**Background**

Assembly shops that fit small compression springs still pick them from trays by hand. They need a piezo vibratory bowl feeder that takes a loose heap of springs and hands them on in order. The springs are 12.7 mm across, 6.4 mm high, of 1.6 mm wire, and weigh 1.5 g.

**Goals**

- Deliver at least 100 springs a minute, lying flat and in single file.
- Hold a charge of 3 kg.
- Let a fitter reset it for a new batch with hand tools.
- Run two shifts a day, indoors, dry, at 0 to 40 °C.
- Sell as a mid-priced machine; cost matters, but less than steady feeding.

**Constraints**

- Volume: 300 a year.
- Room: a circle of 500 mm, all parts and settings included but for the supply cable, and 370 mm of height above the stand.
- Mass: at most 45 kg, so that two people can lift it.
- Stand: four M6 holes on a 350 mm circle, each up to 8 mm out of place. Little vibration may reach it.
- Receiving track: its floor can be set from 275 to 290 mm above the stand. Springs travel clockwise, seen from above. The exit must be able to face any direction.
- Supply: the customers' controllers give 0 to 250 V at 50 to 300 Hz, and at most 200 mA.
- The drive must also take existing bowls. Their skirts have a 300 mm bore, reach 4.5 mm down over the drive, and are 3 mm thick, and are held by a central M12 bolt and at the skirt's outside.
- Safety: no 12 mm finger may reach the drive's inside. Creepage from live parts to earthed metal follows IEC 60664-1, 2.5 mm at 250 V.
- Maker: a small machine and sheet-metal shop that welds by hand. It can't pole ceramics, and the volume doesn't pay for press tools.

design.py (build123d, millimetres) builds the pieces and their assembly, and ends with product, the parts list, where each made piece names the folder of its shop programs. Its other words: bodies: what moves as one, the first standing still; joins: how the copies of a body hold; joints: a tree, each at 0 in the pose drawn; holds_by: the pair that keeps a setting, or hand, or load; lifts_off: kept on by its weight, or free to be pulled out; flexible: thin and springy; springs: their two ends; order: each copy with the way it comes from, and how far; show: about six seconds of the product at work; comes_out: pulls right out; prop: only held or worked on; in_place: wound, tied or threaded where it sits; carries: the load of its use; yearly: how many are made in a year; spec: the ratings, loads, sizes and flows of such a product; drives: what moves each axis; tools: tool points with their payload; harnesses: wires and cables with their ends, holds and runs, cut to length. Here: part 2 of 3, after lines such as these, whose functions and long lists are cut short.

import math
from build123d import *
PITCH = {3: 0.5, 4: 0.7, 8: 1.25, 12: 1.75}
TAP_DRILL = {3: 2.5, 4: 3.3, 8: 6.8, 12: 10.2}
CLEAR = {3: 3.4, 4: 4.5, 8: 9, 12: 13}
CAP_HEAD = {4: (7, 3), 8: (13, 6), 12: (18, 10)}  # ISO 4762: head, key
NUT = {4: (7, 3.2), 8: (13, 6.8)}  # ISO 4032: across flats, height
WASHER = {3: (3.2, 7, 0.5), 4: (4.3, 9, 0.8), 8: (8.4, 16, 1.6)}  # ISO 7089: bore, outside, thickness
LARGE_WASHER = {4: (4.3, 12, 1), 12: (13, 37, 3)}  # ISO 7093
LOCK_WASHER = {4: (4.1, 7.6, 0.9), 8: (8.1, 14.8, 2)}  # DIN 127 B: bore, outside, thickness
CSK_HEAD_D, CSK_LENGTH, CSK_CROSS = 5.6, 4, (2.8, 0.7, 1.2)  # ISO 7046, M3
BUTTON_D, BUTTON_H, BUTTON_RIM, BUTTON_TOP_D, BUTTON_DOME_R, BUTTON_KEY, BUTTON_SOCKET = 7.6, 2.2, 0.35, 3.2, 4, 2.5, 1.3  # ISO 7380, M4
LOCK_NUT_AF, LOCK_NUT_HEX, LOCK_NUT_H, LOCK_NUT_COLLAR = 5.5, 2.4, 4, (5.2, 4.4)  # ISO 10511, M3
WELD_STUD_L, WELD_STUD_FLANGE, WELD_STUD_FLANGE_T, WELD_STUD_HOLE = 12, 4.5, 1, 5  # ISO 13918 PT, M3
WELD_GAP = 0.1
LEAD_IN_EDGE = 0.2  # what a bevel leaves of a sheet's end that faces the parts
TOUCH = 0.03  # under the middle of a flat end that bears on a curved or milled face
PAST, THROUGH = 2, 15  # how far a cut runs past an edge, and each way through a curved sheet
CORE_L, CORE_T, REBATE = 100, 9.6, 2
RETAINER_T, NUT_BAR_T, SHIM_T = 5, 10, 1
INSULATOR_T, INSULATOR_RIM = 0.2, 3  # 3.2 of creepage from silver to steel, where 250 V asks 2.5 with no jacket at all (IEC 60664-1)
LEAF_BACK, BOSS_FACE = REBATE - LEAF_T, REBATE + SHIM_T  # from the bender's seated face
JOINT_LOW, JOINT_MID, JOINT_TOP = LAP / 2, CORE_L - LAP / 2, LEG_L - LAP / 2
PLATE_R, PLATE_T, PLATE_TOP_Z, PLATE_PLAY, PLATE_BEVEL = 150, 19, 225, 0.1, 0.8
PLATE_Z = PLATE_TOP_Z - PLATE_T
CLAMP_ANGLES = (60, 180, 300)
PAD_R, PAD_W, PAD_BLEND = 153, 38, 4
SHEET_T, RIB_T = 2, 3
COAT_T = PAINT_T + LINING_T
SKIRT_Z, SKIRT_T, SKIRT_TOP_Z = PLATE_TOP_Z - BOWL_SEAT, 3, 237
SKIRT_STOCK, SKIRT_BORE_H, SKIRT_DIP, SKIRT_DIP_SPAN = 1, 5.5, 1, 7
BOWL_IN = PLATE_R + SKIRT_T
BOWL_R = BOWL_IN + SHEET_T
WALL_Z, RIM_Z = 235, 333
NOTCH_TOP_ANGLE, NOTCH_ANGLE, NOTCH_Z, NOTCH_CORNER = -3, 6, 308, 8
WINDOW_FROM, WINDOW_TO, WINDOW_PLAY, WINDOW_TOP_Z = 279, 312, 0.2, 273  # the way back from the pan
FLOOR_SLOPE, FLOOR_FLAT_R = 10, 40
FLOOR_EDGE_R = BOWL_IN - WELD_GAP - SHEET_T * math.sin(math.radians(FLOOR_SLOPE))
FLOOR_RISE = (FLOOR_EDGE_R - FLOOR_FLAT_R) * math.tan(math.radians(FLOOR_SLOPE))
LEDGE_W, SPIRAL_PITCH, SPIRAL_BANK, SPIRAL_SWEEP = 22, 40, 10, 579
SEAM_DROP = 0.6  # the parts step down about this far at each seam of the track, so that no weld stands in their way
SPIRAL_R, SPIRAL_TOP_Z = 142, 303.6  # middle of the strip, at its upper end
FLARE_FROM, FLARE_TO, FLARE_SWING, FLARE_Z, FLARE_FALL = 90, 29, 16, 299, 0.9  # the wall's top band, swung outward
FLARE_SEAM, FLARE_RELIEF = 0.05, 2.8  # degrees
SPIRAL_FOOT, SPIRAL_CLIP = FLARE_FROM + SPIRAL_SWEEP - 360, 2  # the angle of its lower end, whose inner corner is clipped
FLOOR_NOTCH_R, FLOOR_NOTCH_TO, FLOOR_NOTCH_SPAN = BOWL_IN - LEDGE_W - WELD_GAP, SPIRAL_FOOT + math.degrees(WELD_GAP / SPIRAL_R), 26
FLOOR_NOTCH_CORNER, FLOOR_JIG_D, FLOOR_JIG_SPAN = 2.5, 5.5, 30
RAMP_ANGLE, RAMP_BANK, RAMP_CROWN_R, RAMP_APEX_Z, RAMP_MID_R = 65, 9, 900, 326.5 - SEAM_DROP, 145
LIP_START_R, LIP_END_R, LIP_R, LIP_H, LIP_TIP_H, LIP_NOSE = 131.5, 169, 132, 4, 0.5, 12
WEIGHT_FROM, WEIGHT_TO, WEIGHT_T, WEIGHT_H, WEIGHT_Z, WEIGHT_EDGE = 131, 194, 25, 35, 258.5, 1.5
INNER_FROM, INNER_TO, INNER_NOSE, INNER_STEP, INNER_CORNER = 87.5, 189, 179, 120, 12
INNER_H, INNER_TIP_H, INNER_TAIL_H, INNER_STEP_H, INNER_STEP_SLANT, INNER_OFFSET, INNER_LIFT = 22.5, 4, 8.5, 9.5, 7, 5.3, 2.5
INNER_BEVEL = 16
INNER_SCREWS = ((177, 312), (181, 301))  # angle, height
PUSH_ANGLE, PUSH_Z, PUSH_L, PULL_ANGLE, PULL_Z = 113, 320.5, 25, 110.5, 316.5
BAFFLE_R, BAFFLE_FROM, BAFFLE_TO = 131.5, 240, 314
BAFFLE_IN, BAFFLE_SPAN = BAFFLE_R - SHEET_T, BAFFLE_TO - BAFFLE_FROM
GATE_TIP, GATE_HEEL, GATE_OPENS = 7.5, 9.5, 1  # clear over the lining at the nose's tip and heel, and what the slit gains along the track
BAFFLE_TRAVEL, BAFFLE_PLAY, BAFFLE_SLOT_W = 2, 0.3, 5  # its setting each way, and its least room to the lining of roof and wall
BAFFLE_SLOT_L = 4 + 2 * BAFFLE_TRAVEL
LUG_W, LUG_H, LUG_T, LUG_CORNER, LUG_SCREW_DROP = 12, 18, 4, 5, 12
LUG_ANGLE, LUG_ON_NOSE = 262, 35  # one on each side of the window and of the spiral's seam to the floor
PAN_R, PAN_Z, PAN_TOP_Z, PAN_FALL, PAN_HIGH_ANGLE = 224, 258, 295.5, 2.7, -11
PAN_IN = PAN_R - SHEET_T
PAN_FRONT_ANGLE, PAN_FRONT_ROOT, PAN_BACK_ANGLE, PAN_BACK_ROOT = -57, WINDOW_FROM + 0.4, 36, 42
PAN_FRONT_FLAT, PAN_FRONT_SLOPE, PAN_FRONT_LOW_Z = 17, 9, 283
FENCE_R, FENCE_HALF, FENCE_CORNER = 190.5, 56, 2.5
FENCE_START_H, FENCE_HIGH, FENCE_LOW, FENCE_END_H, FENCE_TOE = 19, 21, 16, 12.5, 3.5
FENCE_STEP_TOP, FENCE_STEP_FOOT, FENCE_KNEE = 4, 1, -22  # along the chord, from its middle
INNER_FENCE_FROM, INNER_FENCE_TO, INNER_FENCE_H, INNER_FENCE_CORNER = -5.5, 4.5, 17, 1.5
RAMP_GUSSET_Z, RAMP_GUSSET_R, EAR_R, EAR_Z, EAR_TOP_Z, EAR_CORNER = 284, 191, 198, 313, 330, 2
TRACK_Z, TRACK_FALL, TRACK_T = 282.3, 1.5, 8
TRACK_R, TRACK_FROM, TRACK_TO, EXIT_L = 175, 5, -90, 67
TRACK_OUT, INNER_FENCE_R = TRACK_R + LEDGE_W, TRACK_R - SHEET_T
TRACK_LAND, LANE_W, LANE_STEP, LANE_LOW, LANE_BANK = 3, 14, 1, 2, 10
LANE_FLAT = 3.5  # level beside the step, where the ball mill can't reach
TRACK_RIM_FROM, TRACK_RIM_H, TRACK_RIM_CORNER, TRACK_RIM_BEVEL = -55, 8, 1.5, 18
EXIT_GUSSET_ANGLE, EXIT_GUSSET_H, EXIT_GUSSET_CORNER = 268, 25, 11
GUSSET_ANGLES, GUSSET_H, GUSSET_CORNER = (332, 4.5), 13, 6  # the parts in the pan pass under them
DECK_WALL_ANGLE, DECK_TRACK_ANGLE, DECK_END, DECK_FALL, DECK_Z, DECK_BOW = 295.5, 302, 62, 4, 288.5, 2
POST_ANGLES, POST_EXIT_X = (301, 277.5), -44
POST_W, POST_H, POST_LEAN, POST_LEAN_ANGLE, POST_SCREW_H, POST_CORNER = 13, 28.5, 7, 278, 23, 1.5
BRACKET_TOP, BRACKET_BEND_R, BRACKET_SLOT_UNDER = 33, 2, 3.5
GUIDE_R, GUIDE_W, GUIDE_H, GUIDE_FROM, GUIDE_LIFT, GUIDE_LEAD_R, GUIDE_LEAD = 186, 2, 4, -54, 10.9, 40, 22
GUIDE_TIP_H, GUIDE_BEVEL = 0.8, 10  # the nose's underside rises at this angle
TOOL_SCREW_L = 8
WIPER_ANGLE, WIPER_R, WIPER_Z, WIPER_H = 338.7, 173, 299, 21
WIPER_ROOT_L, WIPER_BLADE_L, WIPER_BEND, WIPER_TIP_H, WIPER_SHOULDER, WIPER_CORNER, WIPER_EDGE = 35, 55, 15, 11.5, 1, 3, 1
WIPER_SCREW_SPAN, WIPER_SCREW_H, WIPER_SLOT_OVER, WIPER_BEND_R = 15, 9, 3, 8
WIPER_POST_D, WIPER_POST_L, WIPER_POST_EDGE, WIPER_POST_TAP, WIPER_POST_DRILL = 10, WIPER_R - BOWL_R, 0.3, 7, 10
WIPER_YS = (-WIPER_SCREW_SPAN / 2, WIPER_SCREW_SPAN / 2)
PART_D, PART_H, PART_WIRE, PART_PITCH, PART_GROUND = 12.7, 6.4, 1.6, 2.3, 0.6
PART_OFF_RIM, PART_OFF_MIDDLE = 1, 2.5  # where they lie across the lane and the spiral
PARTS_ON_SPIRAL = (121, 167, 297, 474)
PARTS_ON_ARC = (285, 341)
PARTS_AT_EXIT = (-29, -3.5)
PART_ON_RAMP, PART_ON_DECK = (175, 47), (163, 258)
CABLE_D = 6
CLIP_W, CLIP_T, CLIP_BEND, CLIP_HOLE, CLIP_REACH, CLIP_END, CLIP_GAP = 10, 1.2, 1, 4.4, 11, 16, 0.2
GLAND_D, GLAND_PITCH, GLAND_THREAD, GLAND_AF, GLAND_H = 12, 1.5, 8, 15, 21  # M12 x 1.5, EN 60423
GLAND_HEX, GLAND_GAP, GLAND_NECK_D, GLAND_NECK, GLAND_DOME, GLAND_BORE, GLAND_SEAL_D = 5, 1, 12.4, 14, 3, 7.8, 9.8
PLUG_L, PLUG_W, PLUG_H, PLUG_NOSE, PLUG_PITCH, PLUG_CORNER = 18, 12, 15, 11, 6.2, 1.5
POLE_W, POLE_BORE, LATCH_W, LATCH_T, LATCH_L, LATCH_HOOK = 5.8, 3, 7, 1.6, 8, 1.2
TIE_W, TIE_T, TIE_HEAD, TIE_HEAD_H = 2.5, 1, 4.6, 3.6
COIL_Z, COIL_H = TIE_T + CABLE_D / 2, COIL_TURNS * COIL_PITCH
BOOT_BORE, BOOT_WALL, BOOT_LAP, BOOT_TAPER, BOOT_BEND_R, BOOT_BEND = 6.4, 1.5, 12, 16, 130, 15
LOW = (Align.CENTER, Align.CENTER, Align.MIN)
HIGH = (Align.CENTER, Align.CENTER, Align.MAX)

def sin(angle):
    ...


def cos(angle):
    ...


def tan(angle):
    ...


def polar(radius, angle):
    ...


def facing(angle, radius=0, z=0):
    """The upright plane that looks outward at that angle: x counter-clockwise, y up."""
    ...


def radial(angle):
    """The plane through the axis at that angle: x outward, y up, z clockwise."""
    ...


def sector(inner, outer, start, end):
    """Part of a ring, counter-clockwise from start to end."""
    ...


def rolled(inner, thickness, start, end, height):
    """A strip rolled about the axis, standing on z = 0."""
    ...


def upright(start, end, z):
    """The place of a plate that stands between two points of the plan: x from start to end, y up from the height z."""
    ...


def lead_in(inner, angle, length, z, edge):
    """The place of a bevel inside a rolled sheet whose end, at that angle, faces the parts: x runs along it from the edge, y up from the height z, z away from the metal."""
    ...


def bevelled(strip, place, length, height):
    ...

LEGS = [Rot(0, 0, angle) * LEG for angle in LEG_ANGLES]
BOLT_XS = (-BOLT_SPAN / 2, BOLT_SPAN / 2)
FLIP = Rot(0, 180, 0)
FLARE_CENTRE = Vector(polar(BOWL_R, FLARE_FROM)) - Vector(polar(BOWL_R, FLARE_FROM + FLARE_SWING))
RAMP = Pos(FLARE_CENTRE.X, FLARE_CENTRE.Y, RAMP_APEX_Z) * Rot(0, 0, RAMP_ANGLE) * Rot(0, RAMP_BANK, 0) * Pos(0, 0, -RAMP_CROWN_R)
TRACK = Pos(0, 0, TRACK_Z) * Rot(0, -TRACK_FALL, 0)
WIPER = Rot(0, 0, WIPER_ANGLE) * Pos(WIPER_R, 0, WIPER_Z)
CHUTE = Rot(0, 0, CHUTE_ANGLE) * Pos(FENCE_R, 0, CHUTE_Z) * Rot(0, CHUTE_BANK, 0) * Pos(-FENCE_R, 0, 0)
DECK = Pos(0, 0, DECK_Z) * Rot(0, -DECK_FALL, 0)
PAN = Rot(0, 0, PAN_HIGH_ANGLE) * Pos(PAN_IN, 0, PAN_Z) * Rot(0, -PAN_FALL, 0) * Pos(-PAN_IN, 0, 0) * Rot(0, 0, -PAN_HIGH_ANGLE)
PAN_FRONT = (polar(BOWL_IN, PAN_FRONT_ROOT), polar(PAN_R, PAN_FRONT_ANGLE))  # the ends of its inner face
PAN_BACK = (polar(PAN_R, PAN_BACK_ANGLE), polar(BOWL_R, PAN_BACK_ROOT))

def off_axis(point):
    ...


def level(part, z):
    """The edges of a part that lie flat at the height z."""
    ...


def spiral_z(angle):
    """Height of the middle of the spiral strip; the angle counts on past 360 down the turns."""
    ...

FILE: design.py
def under_ramp(depth, zero):
    """All that lies deeper than depth under the ramp's crowned face, for a piece whose origin is at the height zero."""
    with BuildPart() as room:
        with Locations(Pos(0, 0, -zero) * RAMP * Rot(0, 90, 0)):
            Cylinder(RAMP_CROWN_R - depth, 4 * PAN_R)
    return room.part


def on_ramp(radius, angle):
    """The place of a part that lies on the ramp."""
    local = (RAMP.inverse() * Pos(*polar(radius, angle), SPIRAL_TOP_Z)).position
    return RAMP * Pos(local.X, 0, 0) * Rot(-math.degrees(math.atan2(local.Y, local.Z)), 0, 0) * Pos(0, 0, RAMP_CROWN_R)


def flare_end():
    """Where the flare's inner face ends."""
    along = FLARE_CENTRE.dot(Vector(polar(1, FLARE_TO)))
    return Vector(polar(along + math.sqrt(BOWL_IN**2 - FLARE_CENTRE.length**2 + along**2), FLARE_TO))


def skirt_ring():
    """The skirt as rolled, with stock inside and below, and a dip for the foot of the spiral."""
    with BuildPart() as ring:
        with BuildSketch(Plane.XY.offset(-SKIRT_STOCK)):
            Circle(BOWL_IN)
            Circle(PLATE_R - SKIRT_STOCK, mode=Mode.SUBTRACT)
        extrude(amount=SKIRT_TOP_Z - SKIRT_Z + SKIRT_STOCK)
        with BuildSketch(Plane.XY.offset(SKIRT_TOP_Z - SKIRT_Z)):
            add(sector(FLOOR_NOTCH_R, BOWL_R, FLOOR_NOTCH_TO - SKIRT_DIP_SPAN, FLOOR_NOTCH_TO))
        extrude(amount=SKIRT_DIP, dir=(0, 0, -1), mode=Mode.SUBTRACT)
    return ring.part


def make_bowl_skirt():
    """Faced and bored after welding, to stand on the pads and fit over the 300 mm spigot of the top plate."""
    ring = skirt_ring()
    with BuildPart() as skirt:
        add(ring)
        split(bisect_by=Plane.XY)
        Cylinder(PLATE_R, SKIRT_BORE_H, align=LOW, mode=Mode.SUBTRACT)
    return skirt.part


def make_bowl_floor():
    """A shallow spun cone that lies on the skirt at z = 0"""
    with BuildPart() as floor:
        with BuildSketch(Plane.XZ):
            Polygon((CLEAR[12] / 2, FLOOR_RISE), (FLOOR_FLAT_R, FLOOR_RISE), (FLOOR_EDGE_R, 0), (BOWL_IN - WELD_GAP, SHEET_T * cos(FLOOR_SLOPE)),
                    (FLOOR_FLAT_R + SHEET_T * tan(FLOOR_SLOPE / 2), FLOOR_RISE + SHEET_T), (CLEAR[12] / 2, FLOOR_RISE + SHEET_T), align=None)
        revolve(axis=Axis.Z)
        # the spiral's foot butts on one end of this notch, a step below the floor's face, and its underside shuts the other
        with BuildSketch() as notch:
            add(sector(FLOOR_NOTCH_R, BOWL_R, FLOOR_NOTCH_TO - FLOOR_NOTCH_SPAN, FLOOR_NOTCH_TO))
            fillet(notch.vertices().sort_by_distance((0, 0))[:2], FLOOR_NOTCH_CORNER)
        extrude(amount=FLOOR_RISE, both=True, mode=Mode.SUBTRACT)
        # jig holes, which the centre washer covers
        with GridLocations(FLOOR_JIG_SPAN, 0, 2, 1):
            Hole(FLOOR_JIG_D / 2)
    return floor.part


def make_bowl_wall():
    height, notch = RIM_Z - WALL_Z, NOTCH_Z - WALL_Z
    half = BOWL_R * sin((NOTCH_ANGLE - NOTCH_TOP_ANGLE) / 2)
    with BuildPart() as opening:
        add(rolled(BOWL_IN, SHEET_T, FLARE_TO, FLARE_FROM, height + PAST))
        add(under_ramp(SHEET_T + WELD_GAP / 2, WALL_Z), mode=Mode.SUBTRACT)
    outside = opening.faces().sort_by_distance((*polar(PAN_R, RAMP_ANGLE), height - LEDGE_W / 2))[0]
    with BuildPart() as window:
        add(rolled(BOWL_IN - PAST, SHEET_T + 2 * PAST, WINDOW_FROM, WINDOW_TO, WINDOW_TOP_Z - WALL_Z))
        split(bisect_by=Plane(Pos(0, 0, -WALL_Z) * PAN))
    with BuildPart() as wall:
        with BuildSketch(Plane.XY.rotated((0, 0, FLARE_TO))):
            Circle(BOWL_R)
            Circle(BOWL_IN, mode=Mode.SUBTRACT)
        extrude(amount=height)
        # the ramp passes out over the wall, which then rises again to the rim
        thicken(outside, amount=2 * SHEET_T, both=True, mode=Mode.SUBTRACT)
        with BuildSketch(Plane.XY.offset(notch)):
            add(sector(BOWL_IN - PAST, BOWL_R + PAST, NOTCH_ANGLE, FLARE_TO))
        extrude(amount=height, dir=(0, 0, 1), mode=Mode.SUBTRACT)
        with BuildSketch(facing((NOTCH_ANGLE + NOTCH_TOP_ANGLE) / 2, BOWL_R)) as slope:
            Polygon((half, notch), (2 * half, notch), (2 * half, height + PAST), (-2 * half, height + PAST), (-2 * half, height), (-half, height), align=None)
            fillet(slope.vertices().sort_by_distance((-half, height))[0], NOTCH_CORNER)
        extrude(amount=THROUGH, both=True, mode=Mode.SUBTRACT)
        # the way back from the pan
        add(window.part, mode=Mode.SUBTRACT)
        # the inner guide hangs on two M3; an M4 pushes it inward, and its stud is drawn outward against that
        with Locations(*[facing(angle, BOWL_R, z - WALL_Z) for angle, z in INNER_SCREWS]):
            Cylinder(3 / 2, THROUGH, mode=Mode.SUBTRACT)
        with Locations(facing(PUSH_ANGLE, BOWL_R, PUSH_Z - WALL_Z)):
            Cylinder(4 / 2, THROUGH, mode=Mode.SUBTRACT)
        with Locations(facing(PULL_ANGLE, BOWL_R, PULL_Z - WALL_Z)):
            Cylinder(WELD_STUD_HOLE / 2, THROUGH, mode=Mode.SUBTRACT)
    return wall.part


SPIRAL_CORNER = upright((BOWL_IN - LEDGE_W + SPIRAL_CLIP, 0), (BOWL_IN - LEDGE_W, -SPIRAL_CLIP), 0)


def make_spiral_track():
    """Flat bar wound on edge, banked toward the wall; it starts on +x at z = 0 and rises clockwise.
    Its first inner corner is clipped, to go home in the round corner of the floor's notch."""
    with BuildPart() as track:
        with BuildLine() as path:
            Helix(SPIRAL_PITCH, SPIRAL_PITCH * SPIRAL_SWEEP / 360, SPIRAL_R, lefthand=True)
        with BuildSketch(Plane.XZ):
            with Locations((SPIRAL_R, 0)):
                Rectangle(LEDGE_W, SHEET_T, rotation=-SPIRAL_BANK)
        sweep(path=path.line, is_frenet=True)
    return bevelled(track.part, SPIRAL_CORNER, SPIRAL_CLIP, 2 * SHEET_T)


def floor_z(radius):
    """Height of the floor's bare face."""
    return SKIRT_TOP_Z + (FLOOR_EDGE_R - radius) * tan(FLOOR_SLOPE) + SHEET_T / cos(FLOOR_SLOPE)


# The baffle's frame: the heel of its nose lies on +x with its lower edge at z = 0, and the nose runs along +y
BAFFLE_Z = floor_z(BAFFLE_IN) + COAT_T + GATE_HEEL
BAFFLE = Rot(0, 0, BAFFLE_TO) * Pos(0, 0, BAFFLE_Z)
BAFFLE_RISE = spiral_z(BAFFLE_FROM) - spiral_z(BAFFLE_TO)
BAFFLE_BEVEL, BAFFLE_TIP = [math.sqrt((BOWL_IN - COAT_T - BAFFLE_PLAY) ** 2 - x**2) for x in (BAFFLE_R, BAFFLE_IN + LEAD_IN_EDGE)]


def roof(point):
    """Height of the upper turn's bare underside over a point, both in the baffle's frame."""
    angle = BAFFLE_TO + math.degrees(math.atan2(point.Y, point.X))
    return spiral_z(angle) + (SPIRAL_R - off_axis(point)) * tan(SPIRAL_BANK) - SHEET_T / 2 / cos(SPIRAL_BANK) - BAFFLE_Z


def nose_top(y):
    return roof(Vector(BAFFLE_R, y)) - COAT_T - BAFFLE_PLAY - BAFFLE_TRAVEL


def nose_gate(y):
    return floor_z(math.hypot(BAFFLE_IN, y)) + COAT_T + GATE_HEEL + (GATE_TIP - GATE_HEEL) * y / BAFFLE_TIP - BAFFLE_Z


def lug_place(back):
    """A lug that hangs square to the roof, over a place on the baffle's back: its screw is the z axis, toward the bowl's middle."""
    left, right = [roof((back * Pos(x, 0, -LUG_T)).position) for x in (-LUG_W / 2, LUG_W / 2)]
    return back * Pos(0, (left + right) / 2 - TOUCH) * Rot(0, 0, math.degrees(math.atan2(right - left, LUG_W))) * Pos(0, -LUG_SCREW_DROP)


BAFFLE_H = nose_top(0)
BAFFLE_BACKS = [facing(LUG_ANGLE - BAFFLE_TO, BAFFLE_R).location * FLIP, facing(0, BAFFLE_R).location * Pos(LUG_ON_NOSE, 0) * FLIP]
LUGS = [lug_place(back) for back in BAFFLE_BACKS]
BAFFLE_SLOTS = [Location(lug.position, back.orientation) for lug, back in zip(LUGS, BAFFLE_BACKS)]


def baffle_nose():
    """From the heel along x to the tip; its edges are bowed to follow floor and roof."""
    stations = (0, BAFFLE_TIP / 2, BAFFLE_TIP)
    with BuildSketch() as nose:
        with BuildLine():
            gate = ThreePointArc(*[(y, nose_gate(y)) for y in stations])
            top = ThreePointArc(*[(y, nose_top(y)) for y in stations])
            Line(gate @ 0, top @ 0)
            Line(gate @ 1, top @ 1)
        make_face()
    return nose.sketch


def make_baffle():
    """Makes a tunnel before the return window. Its straight nose ploughs the heap off the wall, and lets one flat layer under its bare
    edge on to the track, lower than the window's sill. The gap is least at the tip and opens all the way, so nothing wedges"""
    nose, strip = baffle_nose(), Pos(0, 0, -PAST) * rolled(BAFFLE_IN, SHEET_T, -BAFFLE_SPAN, 0, 2 * BAFFLE_H)
    with BuildPart() as baffle:
        add(strip)
        # the upper edge climbs with the spiral, the lower one a little faster
        for z, rise, side in ((BAFFLE_H, BAFFLE_RISE, Align.MIN), (0, BAFFLE_RISE + GATE_OPENS, Align.MAX)):
            with BuildLine() as path:
                Helix(rise * 360 / BAFFLE_SPAN, rise + PAST, BAFFLE_R, center=(0, 0, z), lefthand=True)
            with BuildSketch(Plane.XZ):
                with Locations((BAFFLE_R, z)):
                    Rectangle(THROUGH, BAFFLE_H, align=(Align.CENTER, side))
            sweep(path=path.line, is_frenet=True, mode=Mode.SUBTRACT)
        extrude(Plane.YZ.offset(BAFFLE_IN) * nose, amount=SHEET_T, dir=(1, 0, 0))
        # the tip is bevelled to lie along the lined wall
        with BuildSketch():
            Polygon((BAFFLE_R, BAFFLE_BEVEL), (BAFFLE_R, BAFFLE_TIP), (BAFFLE_IN + LEAD_IN_EDGE, BAFFLE_TIP), align=None)
        extrude(amount=BAFFLE_H, both=True, mode=Mode.SUBTRACT)
        # upright slots set the gap
        with BuildSketch(*BAFFLE_SLOTS):
            SlotOverall(BAFFLE_SLOT_L, BAFFLE_SLOT_W, rotation=90)
        extrude(amount=2 * SHEET_T, both=True, mode=Mode.SUBTRACT)
    return baffle.part


def make_baffle_lug():
    """Welded under the spiral along its back and ends, so that the baffle's seat, z = 0, stays flat"""
    with BuildPart() as lug:
        with BuildSketch() as outline:
            with Locations((0, LUG_SCREW_DROP)):
                Rectangle(LUG_W, LUG_H, align=(Align.CENTER, Align.MAX))
            fillet(outline.vertices().group_by(Axis.Y)[0], LUG_CORNER)
            Circle(4 / 2, mode=Mode.SUBTRACT)
        extrude(amount=-LUG_T)
    return lug.part


def make_flare_wall():
    """Drawn about its own centre; its lower corner is cut back where it leaves the bowl's wall."""
    root, end, height = FLARE_FROM + FLARE_SWING - FLARE_SEAM, flare_end() - FLARE_CENTRE, RIM_Z - FLARE_Z
    with BuildPart() as wall:
        add(rolled(BOWL_IN, SHEET_T, end.get_angle(Vector(1, 0)), root, height))
        split(bisect_by=Plane(Pos(*polar(BOWL_R + PAST, root), height) * Rot(0, FLARE_FALL, 0)), keep=Keep.BOTTOM)
        add(rolled(BOWL_IN - PAST, SHEET_T + 2 * PAST, root - FLARE_RELIEF, root + PAST, SPIRAL_TOP_Z - SHEET_T - FLARE_Z), mode=Mode.SUBTRACT)
    return wall.part


def make_ramp():
    """Carries the track out over the wall; rolled to a slight crown, so that it banks outward all along."""
    inner_start, inner_end = polar(BOWL_IN - LEDGE_W, FLARE_FROM), polar(BOWL_IN, FLARE_TO + FLARE_SEAM)
    with BuildPart() as form:
        with BuildSketch(Plane.XY.offset(-SHEET_T)):
            with BuildLine():
                Polyline(inner_end, polar(2 * PAN_R, FLARE_TO), polar(2 * PAN_R, FLARE_FROM), inner_start)
                ThreePointArc(inner_start, polar(RAMP_MID_R, RAMP_ANGLE), inner_end)
            make_face()
            with Locations(FLARE_CENTRE):
                Circle(BOWL_IN, mode=Mode.INTERSECT)
        extrude(amount=RIM_Z - FLARE_Z, dir=(0, 0, 1))
        add(under_ramp(0, FLARE_Z), mode=Mode.INTERSECT)
    with BuildPart() as ramp:
        thicken(form.faces().sort_by(Axis.Z)[-1], amount=-SHEET_T)
    return ramp.part


LIP_ENDS = (Vector(polar(LIP_START_R, FLARE_FROM)) + Vector(SHEET_T / 2, 0), Vector(polar(LIP_END_R, FLARE_TO)))
LIP_CENTRE = RadiusArc(*LIP_ENDS, LIP_R).edge().arc_center
LIP_FROM, LIP_TO = [(end - LIP_CENTRE).get_angle(Vector(1, 0)) for end in LIP_ENDS]


def make_ramp_lip():
    """Stands on the ramp and steers the parts out to the chute; its nose rises from under the spiral's face. Drawn about its own centre."""
    own = Pos(-LIP_CENTRE)
    with BuildPart() as form:
        add(rolled(LIP_R - SHEET_T, SHEET_T, LIP_TO, LIP_FROM, RIM_Z - FLARE_Z))
        add(own * under_ramp(-LIP_H, FLARE_Z), mode=Mode.INTERSECT)
        add(own * under_ramp(-TOUCH, FLARE_Z), mode=Mode.SUBTRACT)
        tip = form.vertices().sort_by_distance(polar(LIP_R, LIP_FROM))[0].Z + LIP_TIP_H
        with BuildSketch(facing(LIP_FROM, LIP_R, tip)):
            Polygon((0, 0), (PAST, 0), (PAST, 2 * LIP_H), (-2 * LIP_NOSE, 2 * LIP_H), align=None)
        extrude(amount=THROUGH, both=True, mode=Mode.SUBTRACT)
    with BuildPart() as lip:
        thicken(form.faces().filter_by(lambda face: all(off_axis(v) > LIP_R - TOUCH for v in face.vertices()))[0], amount=SHEET_T)
    return lip.part


def make_ramp_gusset():
    """Carries the ramp's end and the chute; its ear closes the wedge between flare and fence. x is the radius."""
    end = flare_end().length
    ramp = [(radius, on_ramp(radius, FLARE_TO).position.Z - SEAM_DROP) for radius in (end, BOWL_R)]
    with BuildPart() as gusset:
        with BuildSketch() as outline:
            with Locations((0, -RAMP_GUSSET_Z)):
                Polygon((BOWL_R, RAMP_GUSSET_Z), (RAMP_GUSSET_R, RAMP_GUSSET_Z), (EAR_R, EAR_Z), (end + SHEET_T, EAR_TOP_Z), (end, EAR_TOP_Z), *ramp, align=None)
            fillet(outline.vertices().group_by(Axis.Y)[-1].sort_by(Axis.X)[-1], EAR_CORNER)
        extrude(amount=SHEET_T)
    return gusset.part


def make_counterweight():
    """Balances pan and tooling."""
    with BuildPart() as weight:
        with BuildSketch(radial(WEIGHT_FROM)):
            with Locations((BOWL_R, 0)):
                RectangleRounded(WEIGHT_T, WEIGHT_H, WEIGHT_EDGE, align=Align.MIN)
        revolve(axis=Axis.Z, revolution_arc=WEIGHT_TO - WEIGHT_FROM)
    return weight.part


INNER_Z = spiral_z(INNER_TO) - LEDGE_W / 2 * sin(SPIRAL_BANK) + SHEET_T / 2 + INNER_LIFT
INNER_SEAT = (INNER_TO + INNER_NOSE) / 2  # where it lies on the wall
INNER_CENTRE = Vector(polar(INNER_OFFSET, INNER_SEAT))


def inner_back(angle):
    """The radius at which a screw at that angle meets the inner guide's back."""
    along, across = polar(INNER_OFFSET, INNER_SEAT - angle)
    return along + math.sqrt((BOWL_IN - INNER_OFFSET) ** 2 - across**2) + TOUCH


def inner_guide_strip():
    """The inner guide as rolled and drilled."""
    radius = BOWL_IN - INNER_OFFSET - SHEET_T / 2
    rise = lambda angle: spiral_z(angle) - spiral_z(INNER_TO)
    start = Pos(INNER_CENTRE) * Rot(0, 0, INNER_TO)
    nose = radius * sin((INNER_TO - INNER_NOSE) / 2)
    tail = radius * sin((INNER_STEP - INNER_FROM) / 2)
    with BuildPart() as form:
        with BuildLine(Plane(start)) as path:
            Helix(SPIRAL_PITCH, rise(INNER_FROM), radius, lefthand=True)
        with BuildSketch(Plane(start * Rot(90, 0, 0))):
            with Locations((radius, INNER_H / 2)):
                Rectangle(SHEET_T, INNER_H)
        sweep(path=path.line, is_frenet=True)
        # sloping nose, and a tail under which flat parts return to the wall
        with BuildSketch(facing((INNER_TO + INNER_NOSE) / 2, radius)):
            Polygon((nose, INNER_TIP_H), (2 * nose, INNER_TIP_H), (2 * nose, 2 * INNER_H), (-nose, 2 * INNER_H), (-nose, INNER_H + PAST), align=None)
        with BuildSketch(facing((INNER_STEP + INNER_FROM) / 2, radius)):
            Polygon((-tail - PAST, 0), (tail + INNER_STEP_SLANT, 0), (tail, rise(INNER_STEP) + INNER_STEP_H),
                    (-tail - PAST, rise(INNER_FROM) + INNER_H - INNER_TAIL_H), align=None)
        extrude(amount=THROUGH, both=True, mode=Mode.SUBTRACT)
        across = form.edges().filter_by(lambda edge: edge.length < 2 * SHEET_T)
        fillet(across.sort_by_distance((*polar(BOWL_IN, INNER_NOSE), INNER_H))[0], INNER_CORNER)
    with BuildPart() as guide:
        thicken(form.faces().sort_by(SortBy.AREA)[-1], amount=-SHEET_T)
        with Locations(*[facing(angle, BOWL_IN - SHEET_T, z - INNER_Z).location * FLIP for angle, z in INNER_SCREWS]):
            CounterSinkHole(CLEAR[3] / 2, CSK_HEAD_D / 2, 2 * SHEET_T, 90)
    return guide.part


INNER_LEAD_IN = Pos(INNER_CENTRE) * lead_in(BOWL_IN - INNER_OFFSET - SHEET_T, INNER_TO, INNER_BEVEL, -PAST, TOUCH)


def make_inner_guide():
    """A strip that follows the spiral and stands off the wall, leaving room for one row of parts. Its nose is bevelled to a feather edge on the wall."""
    return bevelled(inner_guide_strip(), INNER_LEAD_IN, INNER_BEVEL, INNER_H)


# ---------------------------------------------------------------- return pan


def pan_drop(point):
    """Height of the pan's underside at a point of the plan, counted from PAN_Z."""
    return (Vector(point).dot(Vector(polar(1, PAN_HIGH_ANGLE))) - PAN_IN) * tan(PAN_FALL)


def make_pan_floor():
    """Lies between the pan's walls; its tongue forms the sill of the window."""
    with BuildPart() as floor:
        with BuildSketch():
            add(sector(BOWL_R + WELD_GAP, PAN_IN - WELD_GAP, WINDOW_FROM - 360, PAN_BACK_ROOT + PAST))
            add(sector(BOWL_IN, BOWL_R + PAST, WINDOW_FROM, WINDOW_TO - WINDOW_PLAY))
            Polygon((0, 0), *PAN_FRONT, polar(2 * PAN_R, PAN_HIGH_ANGLE), *PAN_BACK, align=None, mode=Mode.INTERSECT)
        extrude(amount=SHEET_T, dir=(0, 0, 1))
    return floor.part


def make_pan_wall():
    with BuildPart() as wall:
        with BuildSketch(Plane.XY.offset(PAN_TOP_Z - PAN_Z)):
            add(sector(PAN_IN, PAN_R, PAN_FRONT_ANGLE, PAN_BACK_ANGLE))
        extrude(amount=PAN_TOP_Z - WALL_Z, dir=(0, 0, -1))
        split(bisect_by=Plane(Pos(0, 0, -PAN_Z) * PAN))
    return wall.part


def make_pan_front():
    """Runs from the pan's wall under the outer track and into the window, and turns the rejected parts back into the bowl."""
    length, high, low, lintel = math.dist(*PAN_FRONT), PAN_TOP_Z - PAN_Z, PAN_FRONT_LOW_Z - PAN_Z, WINDOW_TOP_Z - PAN_Z
    root, corner = map(Vector, PAN_FRONT)
    tongue, knee = SHEET_T / cos(root.get_angle(corner - root)), length - PAN_FRONT_FLAT
    with BuildPart() as front:
        with BuildSketch():
            Polygon((0, pan_drop(root)), (length, pan_drop(corner)), (length, high), (knee, high), (knee - PAN_FRONT_SLOPE, low),
                    (tongue, low), (tongue, lintel), (0, lintel), align=None)
        extrude(amount=SHEET_T)
    return front.part


def make_pan_back():
    length, high = math.dist(*PAN_BACK), PAN_TOP_Z - PAN_Z
    with BuildPart() as back:
        with BuildSketch():
            Polygon((0, pan_drop(PAN_BACK[0])), (length, pan_drop(PAN_BACK[1])), (length, high), (0, high), align=None)
        extrude(amount=SHEET_T)
    return back.part


# ---------------------------------------------------------------- selecting track

RAMP_END = radial(FLARE_TO).offset(WELD_GAP)
CHUTE_START = Plane(CHUTE.inverse() * RAMP_END.offset(SHEET_T + WELD_GAP).location)
CHUTE_END = Plane(CHUTE.inverse() * TRACK * radial(TRACK_FROM).offset(-WELD_GAP).location)


def make_chute():
    """Its steep bank gathers the parts in one row against the fence; the upper face is z = 0."""
    with BuildPart() as form:
        with BuildSketch():
            add(sector(FENCE_R - LEDGE_W, FENCE_R, -FLARE_TO, FLARE_TO))
        extrude(amount=SHEET_T, dir=(0, 0, -1))
        split(bisect_by=CHUTE_START)
        split(bisect_by=CHUTE_END, keep=Keep.BOTTOM)
    with BuildPart() as chute:
        extrude(form.faces().sort_by(Axis.Z)[0], amount=SHEET_T, dir=(0, 0, 1))
    return chute.part


def make_fence():
    """Stands square on the chute's outer edge, and runs on over the start of the outer track."""
    step, end = (FENCE_STEP_TOP, FENCE_HIGH), (-FENCE_HALF, FENCE_END_H)
    with BuildPart() as form:
        with BuildSketch(Plane.YZ) as outline:
            Polygon((-FENCE_HALF, -FENCE_TOE), (FENCE_KNEE, -SHEET_T), (FENCE_HALF, -SHEET_T), (FENCE_HALF, FENCE_START_H), step,
                    (FENCE_STEP_FOOT, FENCE_LOW), (FENCE_KNEE, FENCE_LOW), end, align=None)
            fillet([outline.vertices().sort_by_distance(corner)[0] for corner in (step, end)], FENCE_CORNER)
        extrude(amount=FENCE_R + PAST)
        Cylinder(FENCE_R, 3 * FENCE_HIGH, rotation=(0, 0, 180), mode=Mode.INTERSECT)
        split(bisect_by=CHUTE_START)
    with BuildPart() as fence:
        thicken(form.faces().filter_by(GeomType.CYLINDER).sort_by(Axis.X)[-1], amount=SHEET_T)
    return fence.part


def make_inner_fence():
    """Faces the fence across the start of the outer track, and lets one row of parts through."""
    with BuildPart() as fence:
        add(rolled(INNER_FENCE_R, SHEET_T, INNER_FENCE_FROM, INNER_FENCE_TO, INNER_FENCE_H))
        fillet(level(fence, INNER_FENCE_H).filter_by(GeomType.LINE), INNER_FENCE_CORNER)
    return fence.part


def along_track(section, start):
    """A section (radius, height) carried clockwise from the angle start, then straight to the exit."""
    with BuildPart() as run:
        with BuildSketch(radial(TRACK_TO)) as end:
            Polygon(*section, align=None)
        revolve(axis=Axis.Z, revolution_arc=start - TRACK_TO)
        extrude(end.sketch, amount=EXIT_L, dir=(-1, 0, 0))
    return run.part

def bar_section(radius, z, width, height):
    return (radius, z), (radius + width, z), (radius + width, z + height), (radius, z + height)


def make_outer_track():
    """A land, a shoulder and a banked lane one part wide."""
    step_r, step_z = TRACK_OUT - LANE_W, LANE_LOW + LANE_W * tan(LANE_BANK)
    flat_z = step_z - LANE_FLAT * tan(LANE_BANK)
    return along_track(((TRACK_R, 0), (TRACK_OUT, 0), (TRACK_OUT, LANE_LOW), (step_r + LANE_FLAT, flat_z), (step_r, flat_z),
                        (step_r, step_z + LANE_STEP), (TRACK_R + TRACK_LAND, TRACK_T), (TRACK_R, TRACK_T)), TRACK_FROM)


RIM_LEAD_IN = lead_in(TRACK_OUT, TRACK_RIM_FROM, TRACK_RIM_BEVEL, LANE_LOW + LANE_STEP, LEAD_IN_EDGE)


def make_track_rim():
    """A low lip along the wiper, which holds only flat parts; full height from there to the exit.
    The step is bevelled inside, further out than the parts lean over the lip."""
    with BuildPart() as rim:
        add(along_track(bar_section(TRACK_OUT, 0, SHEET_T, TRACK_RIM_H), TRACK_FROM))
        with BuildSketch(Plane.XY.offset(LANE_LOW + LANE_STEP)):
            add(sector(TRACK_OUT - PAST, TRACK_OUT + SHEET_T + PAST, TRACK_RIM_FROM, TRACK_FROM + PAST))
        extrude(amount=TRACK_RIM_H, dir=(0, 0, 1), mode=Mode.SUBTRACT)
        fillet(level(rim, 0).sort_by(Axis.X)[0], TRACK_RIM_CORNER)
    return bevelled(rim.part, RIM_LEAD_IN, TRACK_RIM_BEVEL, TRACK_RIM_H)


def gusset(height, corner):
    """A rib on the wall that carries the outer track: x is the radius, the track's underside is y = 0."""
    with BuildPart() as rib:
        with BuildSketch() as outline:
            Polygon(*bar_section(BOWL_R, -height, TRACK_OUT - BOWL_R, height), align=None)
            fillet(outline.vertices().sort_by_distance((TRACK_OUT, -height))[0], corner)
        extrude(amount=RIB_T / 2, both=True)
    return rib.part


def make_exit_gusset():
    return gusset(EXIT_GUSSET_H, EXIT_GUSSET_CORNER)


def make_track_gusset():
    return gusset(GUSSET_H, GUSSET_CORNER)


def gusset_place(angle):
    """Upright on the wall, and up against the falling track."""
    lowest = min(r * cos(angle) for r in (INNER_FENCE_R, TRACK_OUT)) - RIB_T / 2 * abs(sin(angle))
    return Pos(0, 0, TRACK_Z + lowest * tan(TRACK_FALL)) * radial(angle).location


def make_deck():
    """Closes the gap between wall and track beyond the pan; its upper face is z = 0."""
    inner, outer = BOWL_R + WELD_GAP, TRACK_R - WELD_GAP
    with BuildPart() as deck:
        with BuildSketch():
            with BuildLine():
                edge = CenterArc((0, 0), outer, TRACK_TO, DECK_TRACK_ANGLE - 360 - TRACK_TO)
                start = SagittaArc(edge @ 1, polar(inner, DECK_WALL_ANGLE), -DECK_BOW)
                root = RadiusArc(start @ 1, (-DECK_END, -math.sqrt(inner**2 - DECK_END**2)), inner)
                Polyline(root @ 1, (-DECK_END, -outer), edge @ 0)
            make_face()
        extrude(amount=SHEET_T, dir=(0, 0, -1))
    return deck.part


def post_place(x, y, angle):
    """On the track's land, turned outward to angle; y runs up the post, z = 0 is its outer face. All posts are parallel."""
    up = Vector(*polar(sin(POST_LEAN), POST_LEAN_ANGLE), cos(POST_LEAN))
    across = up.cross(Vector(polar(1, angle))).normalized()
    return TRACK * Plane(origin=(x, y, TRACK_T + POST_W / 2 * abs(across.Z)), x_dir=across, z_dir=across.cross(up)).location


POSTS = [post_place(*polar(TRACK_R + TRACK_LAND, angle), angle) for angle in POST_ANGLES] + [post_place(POST_EXIT_X, -TRACK_R - TRACK_LAND, TRACK_TO)]
BRACKET_SOLE = (GUIDE_LIFT + GUIDE_H - TRACK_T) / cos(POST_LEAN)
BRACKET_REACH = GUIDE_R + GUIDE_W - TRACK_R - TRACK_LAND - BRACKET_SOLE * sin(POST_LEAN)


def make_guide_post():
    with BuildPart() as post:
        with BuildSketch() as outline:
            Rectangle(POST_W, POST_H, align=(Align.CENTER, Align.MIN))
            fillet(outline.vertices().group_by(Axis.Y)[-1], POST_CORNER)
            with Locations((0, POST_SCREW_H)):
                Circle(4 / 2, mode=Mode.SUBTRACT)
        extrude(amount=-RIB_T)
    return post.part


def make_guide_bracket():
    """A forked angle; its foot lies level on the top guide."""
    heel = Vector(0, BRACKET_SOLE)
    toe = heel + Vector(polar(BRACKET_REACH, POST_LEAN))
    crook = (SHEET_T, BRACKET_SOLE + SHEET_T * (1 + sin(POST_LEAN)) / cos(POST_LEAN))
    with BuildPart() as bracket:
        with BuildSketch(Plane.ZY) as section:
            Polygon(heel, toe, toe + Vector(polar(SHEET_T, 90 + POST_LEAN)), crook, (SHEET_T, BRACKET_TOP), (0, BRACKET_TOP), align=None)
            fillet(section.vertices().sort_by_distance(crook)[0], BRACKET_BEND_R)
            fillet(section.vertices().sort_by_distance(heel)[0], BRACKET_BEND_R + SHEET_T)
        extrude(amount=POST_W / 2, both=True)
        fillet(bracket.edges().filter_by(Axis.Z).group_by(Axis.Y)[-1], POST_CORNER)
        with BuildSketch():
            SlotCenterPoint((0, BRACKET_TOP), (0, POST_SCREW_H - BRACKET_SLOT_UNDER), CLEAR[4])
        extrude(amount=SHEET_T, mode=Mode.SUBTRACT)
    return bracket.part


GUIDE_TIP = Rot(0, 0, GUIDE_FROM) * Pos(GUIDE_R + GUIDE_W / 2 - GUIDE_LEAD_R, 0) * Rot(0, 0, GUIDE_LEAD) * Pos(GUIDE_LEAD_R, 0, GUIDE_H - GUIDE_TIP_H)
GUIDE_LEAD_IN = GUIDE_TIP * Rot(0, 0, -90) * Rot(0, GUIDE_BEVEL, 0) * Rot(180, 0, 0) * Pos(0, -THROUGH)


def make_top_guide():
    """Hangs over the inner side of the lane and keeps the parts flat. Its nose curls inward, and is bevelled underneath to start higher than all that passes the wiper."""
    radius = GUIDE_R + GUIDE_W / 2
    with BuildPart() as guide:
        with BuildLine() as path:
            Line((-EXIT_L, -radius), (0, -radius))
            arc = CenterArc((0, 0), radius, TRACK_TO, GUIDE_FROM - TRACK_TO)
            JernArc(arc @ 1, arc % 1, GUIDE_LEAD_R, GUIDE_LEAD)
        with BuildSketch(Plane.YZ.offset(-EXIT_L)):
            with Locations((-radius, GUIDE_H / 2)):
                Rectangle(GUIDE_W, GUIDE_H)
        sweep(path=path.line)
    return bevelled(guide.part, GUIDE_LEAD_IN, GUIDE_H / sin(GUIDE_BEVEL), 2 * THROUGH)


def make_wiper_post():
    """Stands out from the wall; the wiper's seat is z = 0."""
    with BuildPart() as post:
        Cylinder(WIPER_POST_D / 2, WIPER_POST_L, align=HIGH)
        chamfer(level(post, 0), WIPER_POST_EDGE)
        Hole(TAP_DRILL[4] / 2, WIPER_POST_DRILL)
        CounterSinkHole(4 / 2, CLEAR[4] / 2, WIPER_POST_TAP, 90)
    return post.part


def make_wiper():
    """Its blade crosses the lane just over a flat part and turns all that stands higher into the pan."""
    knee = Vector(0, -WIPER_ROOT_L / 2)
    crook = knee + Vector(SHEET_T, SHEET_T * tan(WIPER_BEND / 2))
    blade = Plane(origin=knee, x_dir=polar(1, WIPER_BEND - 90), z_dir=polar(1, WIPER_BEND + 180))
    tip = knee + blade.x_dir * WIPER_BLADE_L
    with BuildPart() as wiper:
        with BuildSketch() as plan:
            Polygon((0, WIPER_ROOT_L / 2), knee, tip, tip - blade.z_dir * SHEET_T, crook, (SHEET_T, WIPER_ROOT_L / 2), align=None)
            fillet(plan.vertices().sort_by_distance(crook)[0], WIPER_BEND_R)
            fillet(plan.vertices().sort_by_distance(knee)[0], WIPER_BEND_R + SHEET_T)
        extrude(amount=WIPER_H)
        fillet(wiper.edges().filter_by(Axis.X).group_by(Axis.Y)[-1].sort_by(Axis.Z)[-1], WIPER_CORNER)
        with BuildSketch(blade):
            Polygon((WIPER_SHOULDER, WIPER_H), (WIPER_BLADE_L, WIPER_TIP_H), (WIPER_BLADE_L, WIPER_H), align=None)
        with BuildSketch(Plane.YZ):
            with GridLocations(WIPER_SCREW_SPAN, 0, 2, 1):
                SlotCenterToCenter(2 * (WIPER_SCREW_H + WIPER_SLOT_OVER), CLEAR[4], rotation=90)
        extrude(amount=2 * SHEET_T, both=True, mode=Mode.SUBTRACT)
        corners = wiper.edges().filter_by(Plane.XY).filter_by(GeomType.LINE).sort_by(Axis.Y)
        fillet(corners[:2] + level(wiper, 0).sort_by(Axis.Y)[-1:], WIPER_EDGE)
    return wiper.part


# ---------------------------------------------------------------- bought parts


def make_cap_screw(d, length):
    head, key = CAP_HEAD[d]
    with BuildPart() as screw:
        Cylinder(head / 2, d, align=LOW)
        chamfer(screw.edges().sort_by(Axis.Z)[-1], d / 10)
        Cylinder(d / 2, length, align=HIGH)
        chamfer(screw.edges().sort_by(Axis.Z)[0], 0.5)
        with BuildSketch(Plane.XY.offset(d)):
            RegularPolygon(key / 2, 6, major_radius=False)
        extrude(amount=-0.55 * d, mode=Mode.SUBTRACT)
    return screw.part


def make_button_screw():
    rim, top = (BUTTON_D / 2, BUTTON_RIM), (BUTTON_TOP_D / 2, BUTTON_H)
    with BuildPart() as screw:
        with BuildSketch(Plane.XZ):
            with BuildLine():
                Polyline(rim, (BUTTON_D / 2, 0), (0, 0), (0, BUTTON_H), top)
                RadiusArc(top, rim, BUTTON_DOME_R)
            make_face()
        revolve(axis=Axis.Z)
        Cylinder(4 / 2, TOOL_SCREW_L, align=HIGH)
        chamfer(screw.edges().sort_by(Axis.Z)[0], 0.5)
        with BuildSketch(Plane.XY.offset(BUTTON_H)):
            RegularPolygon(BUTTON_KEY / 2, 6, major_radius=False)
        extrude(amount=-BUTTON_SOCKET, mode=Mode.SUBTRACT)
    return screw.part


def make_countersunk_screw():
    with BuildPart() as screw:
        Cone(3 / 2, CSK_HEAD_D / 2, (CSK_HEAD_D - 3) / 2, align=HIGH)
        Cylinder(3 / 2, CSK_LENGTH, align=HIGH)
        with PolarLocations(0, 2, 0, 180):
            Box(*CSK_CROSS, align=HIGH, mode=Mode.SUBTRACT)
    return screw.part


def hexagon(flats, low, high):
    """A spanner's hexagon with its corners turned off."""
    with BuildPart() as head:
        with Locations((0, 0, low)):
            Cylinder(flats / 2 / cos(30), high - low, align=LOW)
        chamfer(head.edges().filter_by(GeomType.CIRCLE), flats / 16)
        with BuildSketch(Plane.XY.offset(low)):
            RegularPolygon(flats / 2, 6, major_radius=False)
        extrude(amount=high - low, mode=Mode.INTERSECT)
    return head.part


def make_nut(d):
    flats, height = NUT[d]
    blank = hexagon(flats, 0, height)
    with BuildPart() as nut:
        add(blank)
        Hole(d / 2)
    return nut.part


def make_lock_nut():
    blank = hexagon(LOCK_NUT_AF, 0, LOCK_NUT_HEX)
    with BuildPart() as nut:
        add(blank)
        with Locations((0, 0, LOCK_NUT_HEX)):
            Cone(LOCK_NUT_COLLAR[0] / 2, LOCK_NUT_COLLAR[1] / 2, LOCK_NUT_H - LOCK_NUT_HEX, align=LOW)
        Hole(3 / 2)
    return nut.part


def make_weld_stud():
    with BuildPart() as stud:
        Cylinder(WELD_STUD_FLANGE / 2, WELD_STUD_FLANGE_T, align=LOW)
        Cylinder(3 / 2, WELD_STUD_L, align=LOW)
        chamfer(level(stud, WELD_STUD_L), 0.6 * PITCH[3])
    return stud.part


def make_washer(d, series=WASHER):
    bore, outside, thickness = series[d]
    with BuildPart() as washer:
        Cylinder(outside / 2, thickness, align=LOW)
        Hole(bore / 2)
    return washer.part


def make_lock_washer(d):
    bore, outside, thickness = LOCK_WASHER[d]
    with BuildPart() as washer:
        Cylinder(outside / 2, thickness, align=LOW)
        Hole(bore / 2)
        with Locations(Location((outside / 2, 0, thickness / 2), (30, 0, 0))):
            Box(outside / 2, thickness / 4, 4 * thickness, mode=Mode.SUBTRACT)
    return washer.part


def make_cable_clip():
    """Nylon P-clip: the cable runs along y, the screw stands at +x."""
    loop, bend = (CABLE_D + CLIP_T) / 2, CLIP_BEND + CLIP_T / 2
    loop_z, leg_z = loop + CLIP_T / 2, 1.5 * CLIP_T + CLIP_GAP
    fall = math.degrees(math.asin((loop_z - leg_z - bend) / (loop + bend)))
    bend_x = (loop + bend) * cos(fall)
    with BuildPart() as clip:
        with BuildLine(Plane.XZ) as path:
            Line((CLIP_END, CLIP_T / 2), (0, CLIP_T / 2))
            CenterArc((0, loop_z), loop, -90, -270 - fall)
            CenterArc((bend_x, leg_z + bend), bend, 180 - fall, 90 + fall)
            Line((bend_x, leg_z), (CLIP_END, leg_z))
        with BuildSketch(Plane(origin=(CLIP_END, 0, CLIP_T / 2), x_dir=(0, 1, 0), z_dir=(-1, 0, 0))):
            Rectangle(CLIP_W, CLIP_T)
        sweep(path=path.line)
        with Locations((CLIP_REACH, 0)):
            Cylinder(CLIP_HOLE / 2, CLIP_W, mode=Mode.SUBTRACT)
        fillet(clip.edges().filter_by(Axis.Z).group_by(Axis.X)[-1], 0.4 * CLIP_W)
    return clip.part


def make_gland_body():
    flats = hexagon(GLAND_AF, 0, GLAND_HEX)
    with BuildPart() as body:
        add(flats)
        Cylinder(GLAND_D / 2, GLAND_THREAD, align=HIGH)
        chamfer(level(body, -GLAND_THREAD), GLAND_PITCH / 2)
        Cylinder(GLAND_NECK_D / 2, GLAND_NECK, align=LOW)
        with Locations((0, 0, GLAND_NECK)):
            CounterBoreHole(GLAND_BORE / 2, GLAND_SEAL_D / 2, GLAND_NECK - GLAND_HEX)
    return body.part


def make_gland_seal():
    """As the dome nut squeezes it on to the cable."""
    with BuildPart() as seal:
        with BuildSketch(Plane.XZ):
            Polygon((CABLE_D / 2, GLAND_HEX), (GLAND_SEAL_D / 2, GLAND_HEX), (GLAND_SEAL_D / 2, GLAND_NECK + GLAND_GAP),
                    (GLAND_BORE / 2, GLAND_H - GLAND_GAP), (CABLE_D / 2, GLAND_H - GLAND_GAP), align=None)
        revolve(axis=Axis.Z)
    return seal.part


def make_gland_nut():
    flats = hexagon(GLAND_AF, GLAND_HEX + GLAND_GAP, GLAND_NECK)
    with BuildPart() as nut:
        add(flats)
        with Locations((0, 0, GLAND_NECK)):
            Cylinder((GLAND_AF - GLAND_GAP / 2) / 2, GLAND_H - GLAND_NECK, align=LOW)
        fillet(level(nut, GLAND_H), GLAND_DOME)
        with BuildSketch(Plane.XZ):
            Polygon((0, 0), (GLAND_NECK_D / 2, 0), (GLAND_NECK_D / 2, GLAND_NECK), (GLAND_SEAL_D / 2, GLAND_NECK + GLAND_GAP),
                    (GLAND_BORE / 2, GLAND_H - GLAND_GAP), (GLAND_BORE / 2, GLAND_H), (0, GLAND_H), align=None)
        revolve(axis=Axis.Z, mode=Mode.SUBTRACT)
    return nut.part


def make_cable_tie():
    """Drawn tight round the turns of the coiled cable; the lowest of them runs along y."""
    with BuildPart() as tie:
        with BuildSketch(Plane.XZ):
            with Locations((0, COIL_H / 2)):
                SlotCenterToCenter(COIL_H, CABLE_D + 2 * TIE_T, rotation=90)
                SlotCenterToCenter(COIL_H, CABLE_D, rotation=90, mode=Mode.SUBTRACT)
        extrude(amount=TIE_W / 2, both=True)
        with Locations((-(CABLE_D + TIE_HEAD_H) / 2, 0, COIL_H / 2)):
            Box(TIE_HEAD_H, TIE_HEAD, TIE_HEAD)
    return tie.part


def make_plug():
    """Two-pole nylon housing, lying on edge with its latch toward -y; the cable enters at x = 0."""
    back, front = LATCH_T - PLUG_W / 2, PLUG_L + LATCH_L
    with BuildPart() as plug:
        with BuildSketch(Plane.YZ):
            RectangleRounded(PLUG_W, PLUG_H, PLUG_CORNER)
        extrude(amount=PLUG_L)
        with BuildSketch(Plane.YZ.offset(PLUG_L)):
            with Locations(*[(LATCH_T, side * PLUG_PITCH / 2) for side in (-1, 1)]):
                RectangleRounded(POLE_W, POLE_W, PLUG_CORNER / 2)
                Circle(POLE_BORE / 2, mode=Mode.SUBTRACT)
        extrude(amount=PLUG_NOSE)
        with BuildSketch():
            Polygon((PLUG_L, back), (PLUG_L, back - LATCH_T), (front, back - LATCH_T), (front, back), (front - 2 * LATCH_HOOK, back + LATCH_HOOK),
                    (front - 2 * LATCH_HOOK, back), align=None)
        extrude(amount=LATCH_W / 2, both=True)
    return plug.part


def make_plug_boot():
    """A sleeve, shrunk over plug and cable."""
    tail, bend = CABLE_D / 2 + 1, Axis((-BOOT_TAPER, BOOT_BEND_R, 0), (0, 0, -1))
    with BuildPart() as boot:
        with BuildSketch(Plane.YZ.offset(-BOOT_WALL)) as mouth:
            RectangleRounded(PLUG_W + 2 * BOOT_WALL, PLUG_H + 2 * BOOT_WALL, PLUG_CORNER + BOOT_WALL)
        with BuildSketch(Plane.YZ.offset(-BOOT_TAPER)) as neck:
            RectangleRounded(2 * tail, 2 * tail, tail - 0.2)
        loft()
        extrude(mouth.sketch, amount=BOOT_LAP + BOOT_WALL)
        revolve(neck.sketch, bend, BOOT_BEND)
        with BuildSketch(Plane.YZ):
            RectangleRounded(PLUG_W, PLUG_H, PLUG_CORNER)
        extrude(amount=BOOT_LAP, mode=Mode.SUBTRACT)
        with BuildSketch(Plane.YZ):
            Circle(BOOT_BORE / 2)
        extrude(amount=-BOOT_TAPER, mode=Mode.SUBTRACT)
        with BuildSketch(Plane.YZ.offset(-BOOT_TAPER)):
            Circle(BOOT_BORE / 2)
        revolve(axis=bend, revolution_arc=BOOT_BEND, mode=Mode.SUBTRACT)
    return boot.part


def make_workpiece():
    """A short compression spring with ground ends."""
    radius = (PART_D - PART_WIRE) / 2
    with BuildPart() as part:
        with BuildLine() as coil:
            Helix(PART_PITCH, PART_H + 2 * PART_GROUND, radius, center=(0, 0, -PART_GROUND))
        with BuildSketch(Plane(origin=coil.line @ 0, z_dir=coil.line % 0)):
            Circle(PART_WIRE / 2)
        sweep(path=coil.line, is_frenet=True)
        Box(2 * PART_D, 2 * PART_D, PART_H, align=LOW, mode=Mode.INTERSECT)
    return part.part


IN_LANE = Pos(TRACK_OUT, 0, LANE_LOW) * Rot(0, LANE_BANK, 0) * Pos(-PART_D / 2 - PART_OFF_RIM, 0, TOUCH)
WORKPIECES = [
    *[TRACK * Pos(x, 0, 0) * Rot(0, 0, TRACK_TO) * IN_LANE for x in PARTS_AT_EXIT],
    *[TRACK * Rot(0, 0, angle) * IN_LANE for angle in PARTS_ON_ARC],
    *[Rot(0, 0, angle) * Pos(SPIRAL_R, 0, spiral_z(angle)) * Rot(-math.degrees(math.atan(SPIRAL_PITCH / (2 * math.pi * SPIRAL_R))), 0, 0)
      * Rot(0, SPIRAL_BANK, 0) * Pos(-PART_OFF_MIDDLE, 0, SHEET_T / 2 + TOUCH) for angle in PARTS_ON_SPIRAL],
    on_ramp(*PART_ON_RAMP),
    DECK * Pos(*polar(*PART_ON_DECK)),
]

# Faces under the washers of the spring bolts, z out of the joint
LOW_BOLTS = [leg * Pos(x, JOINT_LOW, CORE_T + RETAINER_T) for leg in LEGS for x in BOLT_XS]
MID_BOLTS = [leg * Pos(x, JOINT_MID, CORE_T + RETAINER_T) for leg in LEGS for x in BOLT_XS]
TOP_BOLTS = [leg * Pos(x, JOINT_TOP, LEAF_BACK - RETAINER_T) * FLIP for leg in LEGS for x in BOLT_XS]
INSULATORS = [leg * side for leg in LEGS for side in (Pos(0, CORE_L / 2, CORE_T), Pos(0, CORE_L / 2, 0) * FLIP)]
PIEZOS = [place * Pos(0, 0, INSULATOR_T) for place in INSULATORS]
CLAMPS = [facing(angle, PAD_R, PLATE_Z + PLATE_T / 2).location for angle in CLAMP_ANGLES]
WIPER_POSTS = [WIPER * Pos(0, y, WIPER_SCREW_H) * Rot(0, 90, 0) for y in WIPER_YS]
TOOL_SCREWS = [post * Pos(0, POST_SCREW_H, SHEET_T) for post in POSTS] + [post * Pos(0, 0, SHEET_T) for post in WIPER_POSTS]
WASHER_SAG = BAFFLE_IN - math.sqrt(BAFFLE_IN**2 - (LARGE_WASHER[4][1] / 2) ** 2)  # in the hollow of the baffle's arc, until its screw beds it down
BAFFLE_SCREWS = [BAFFLE * lug * Pos(0, 0, SHEET_T + sag) for lug, sag in zip(LUGS, (WASHER_SAG, 0))]
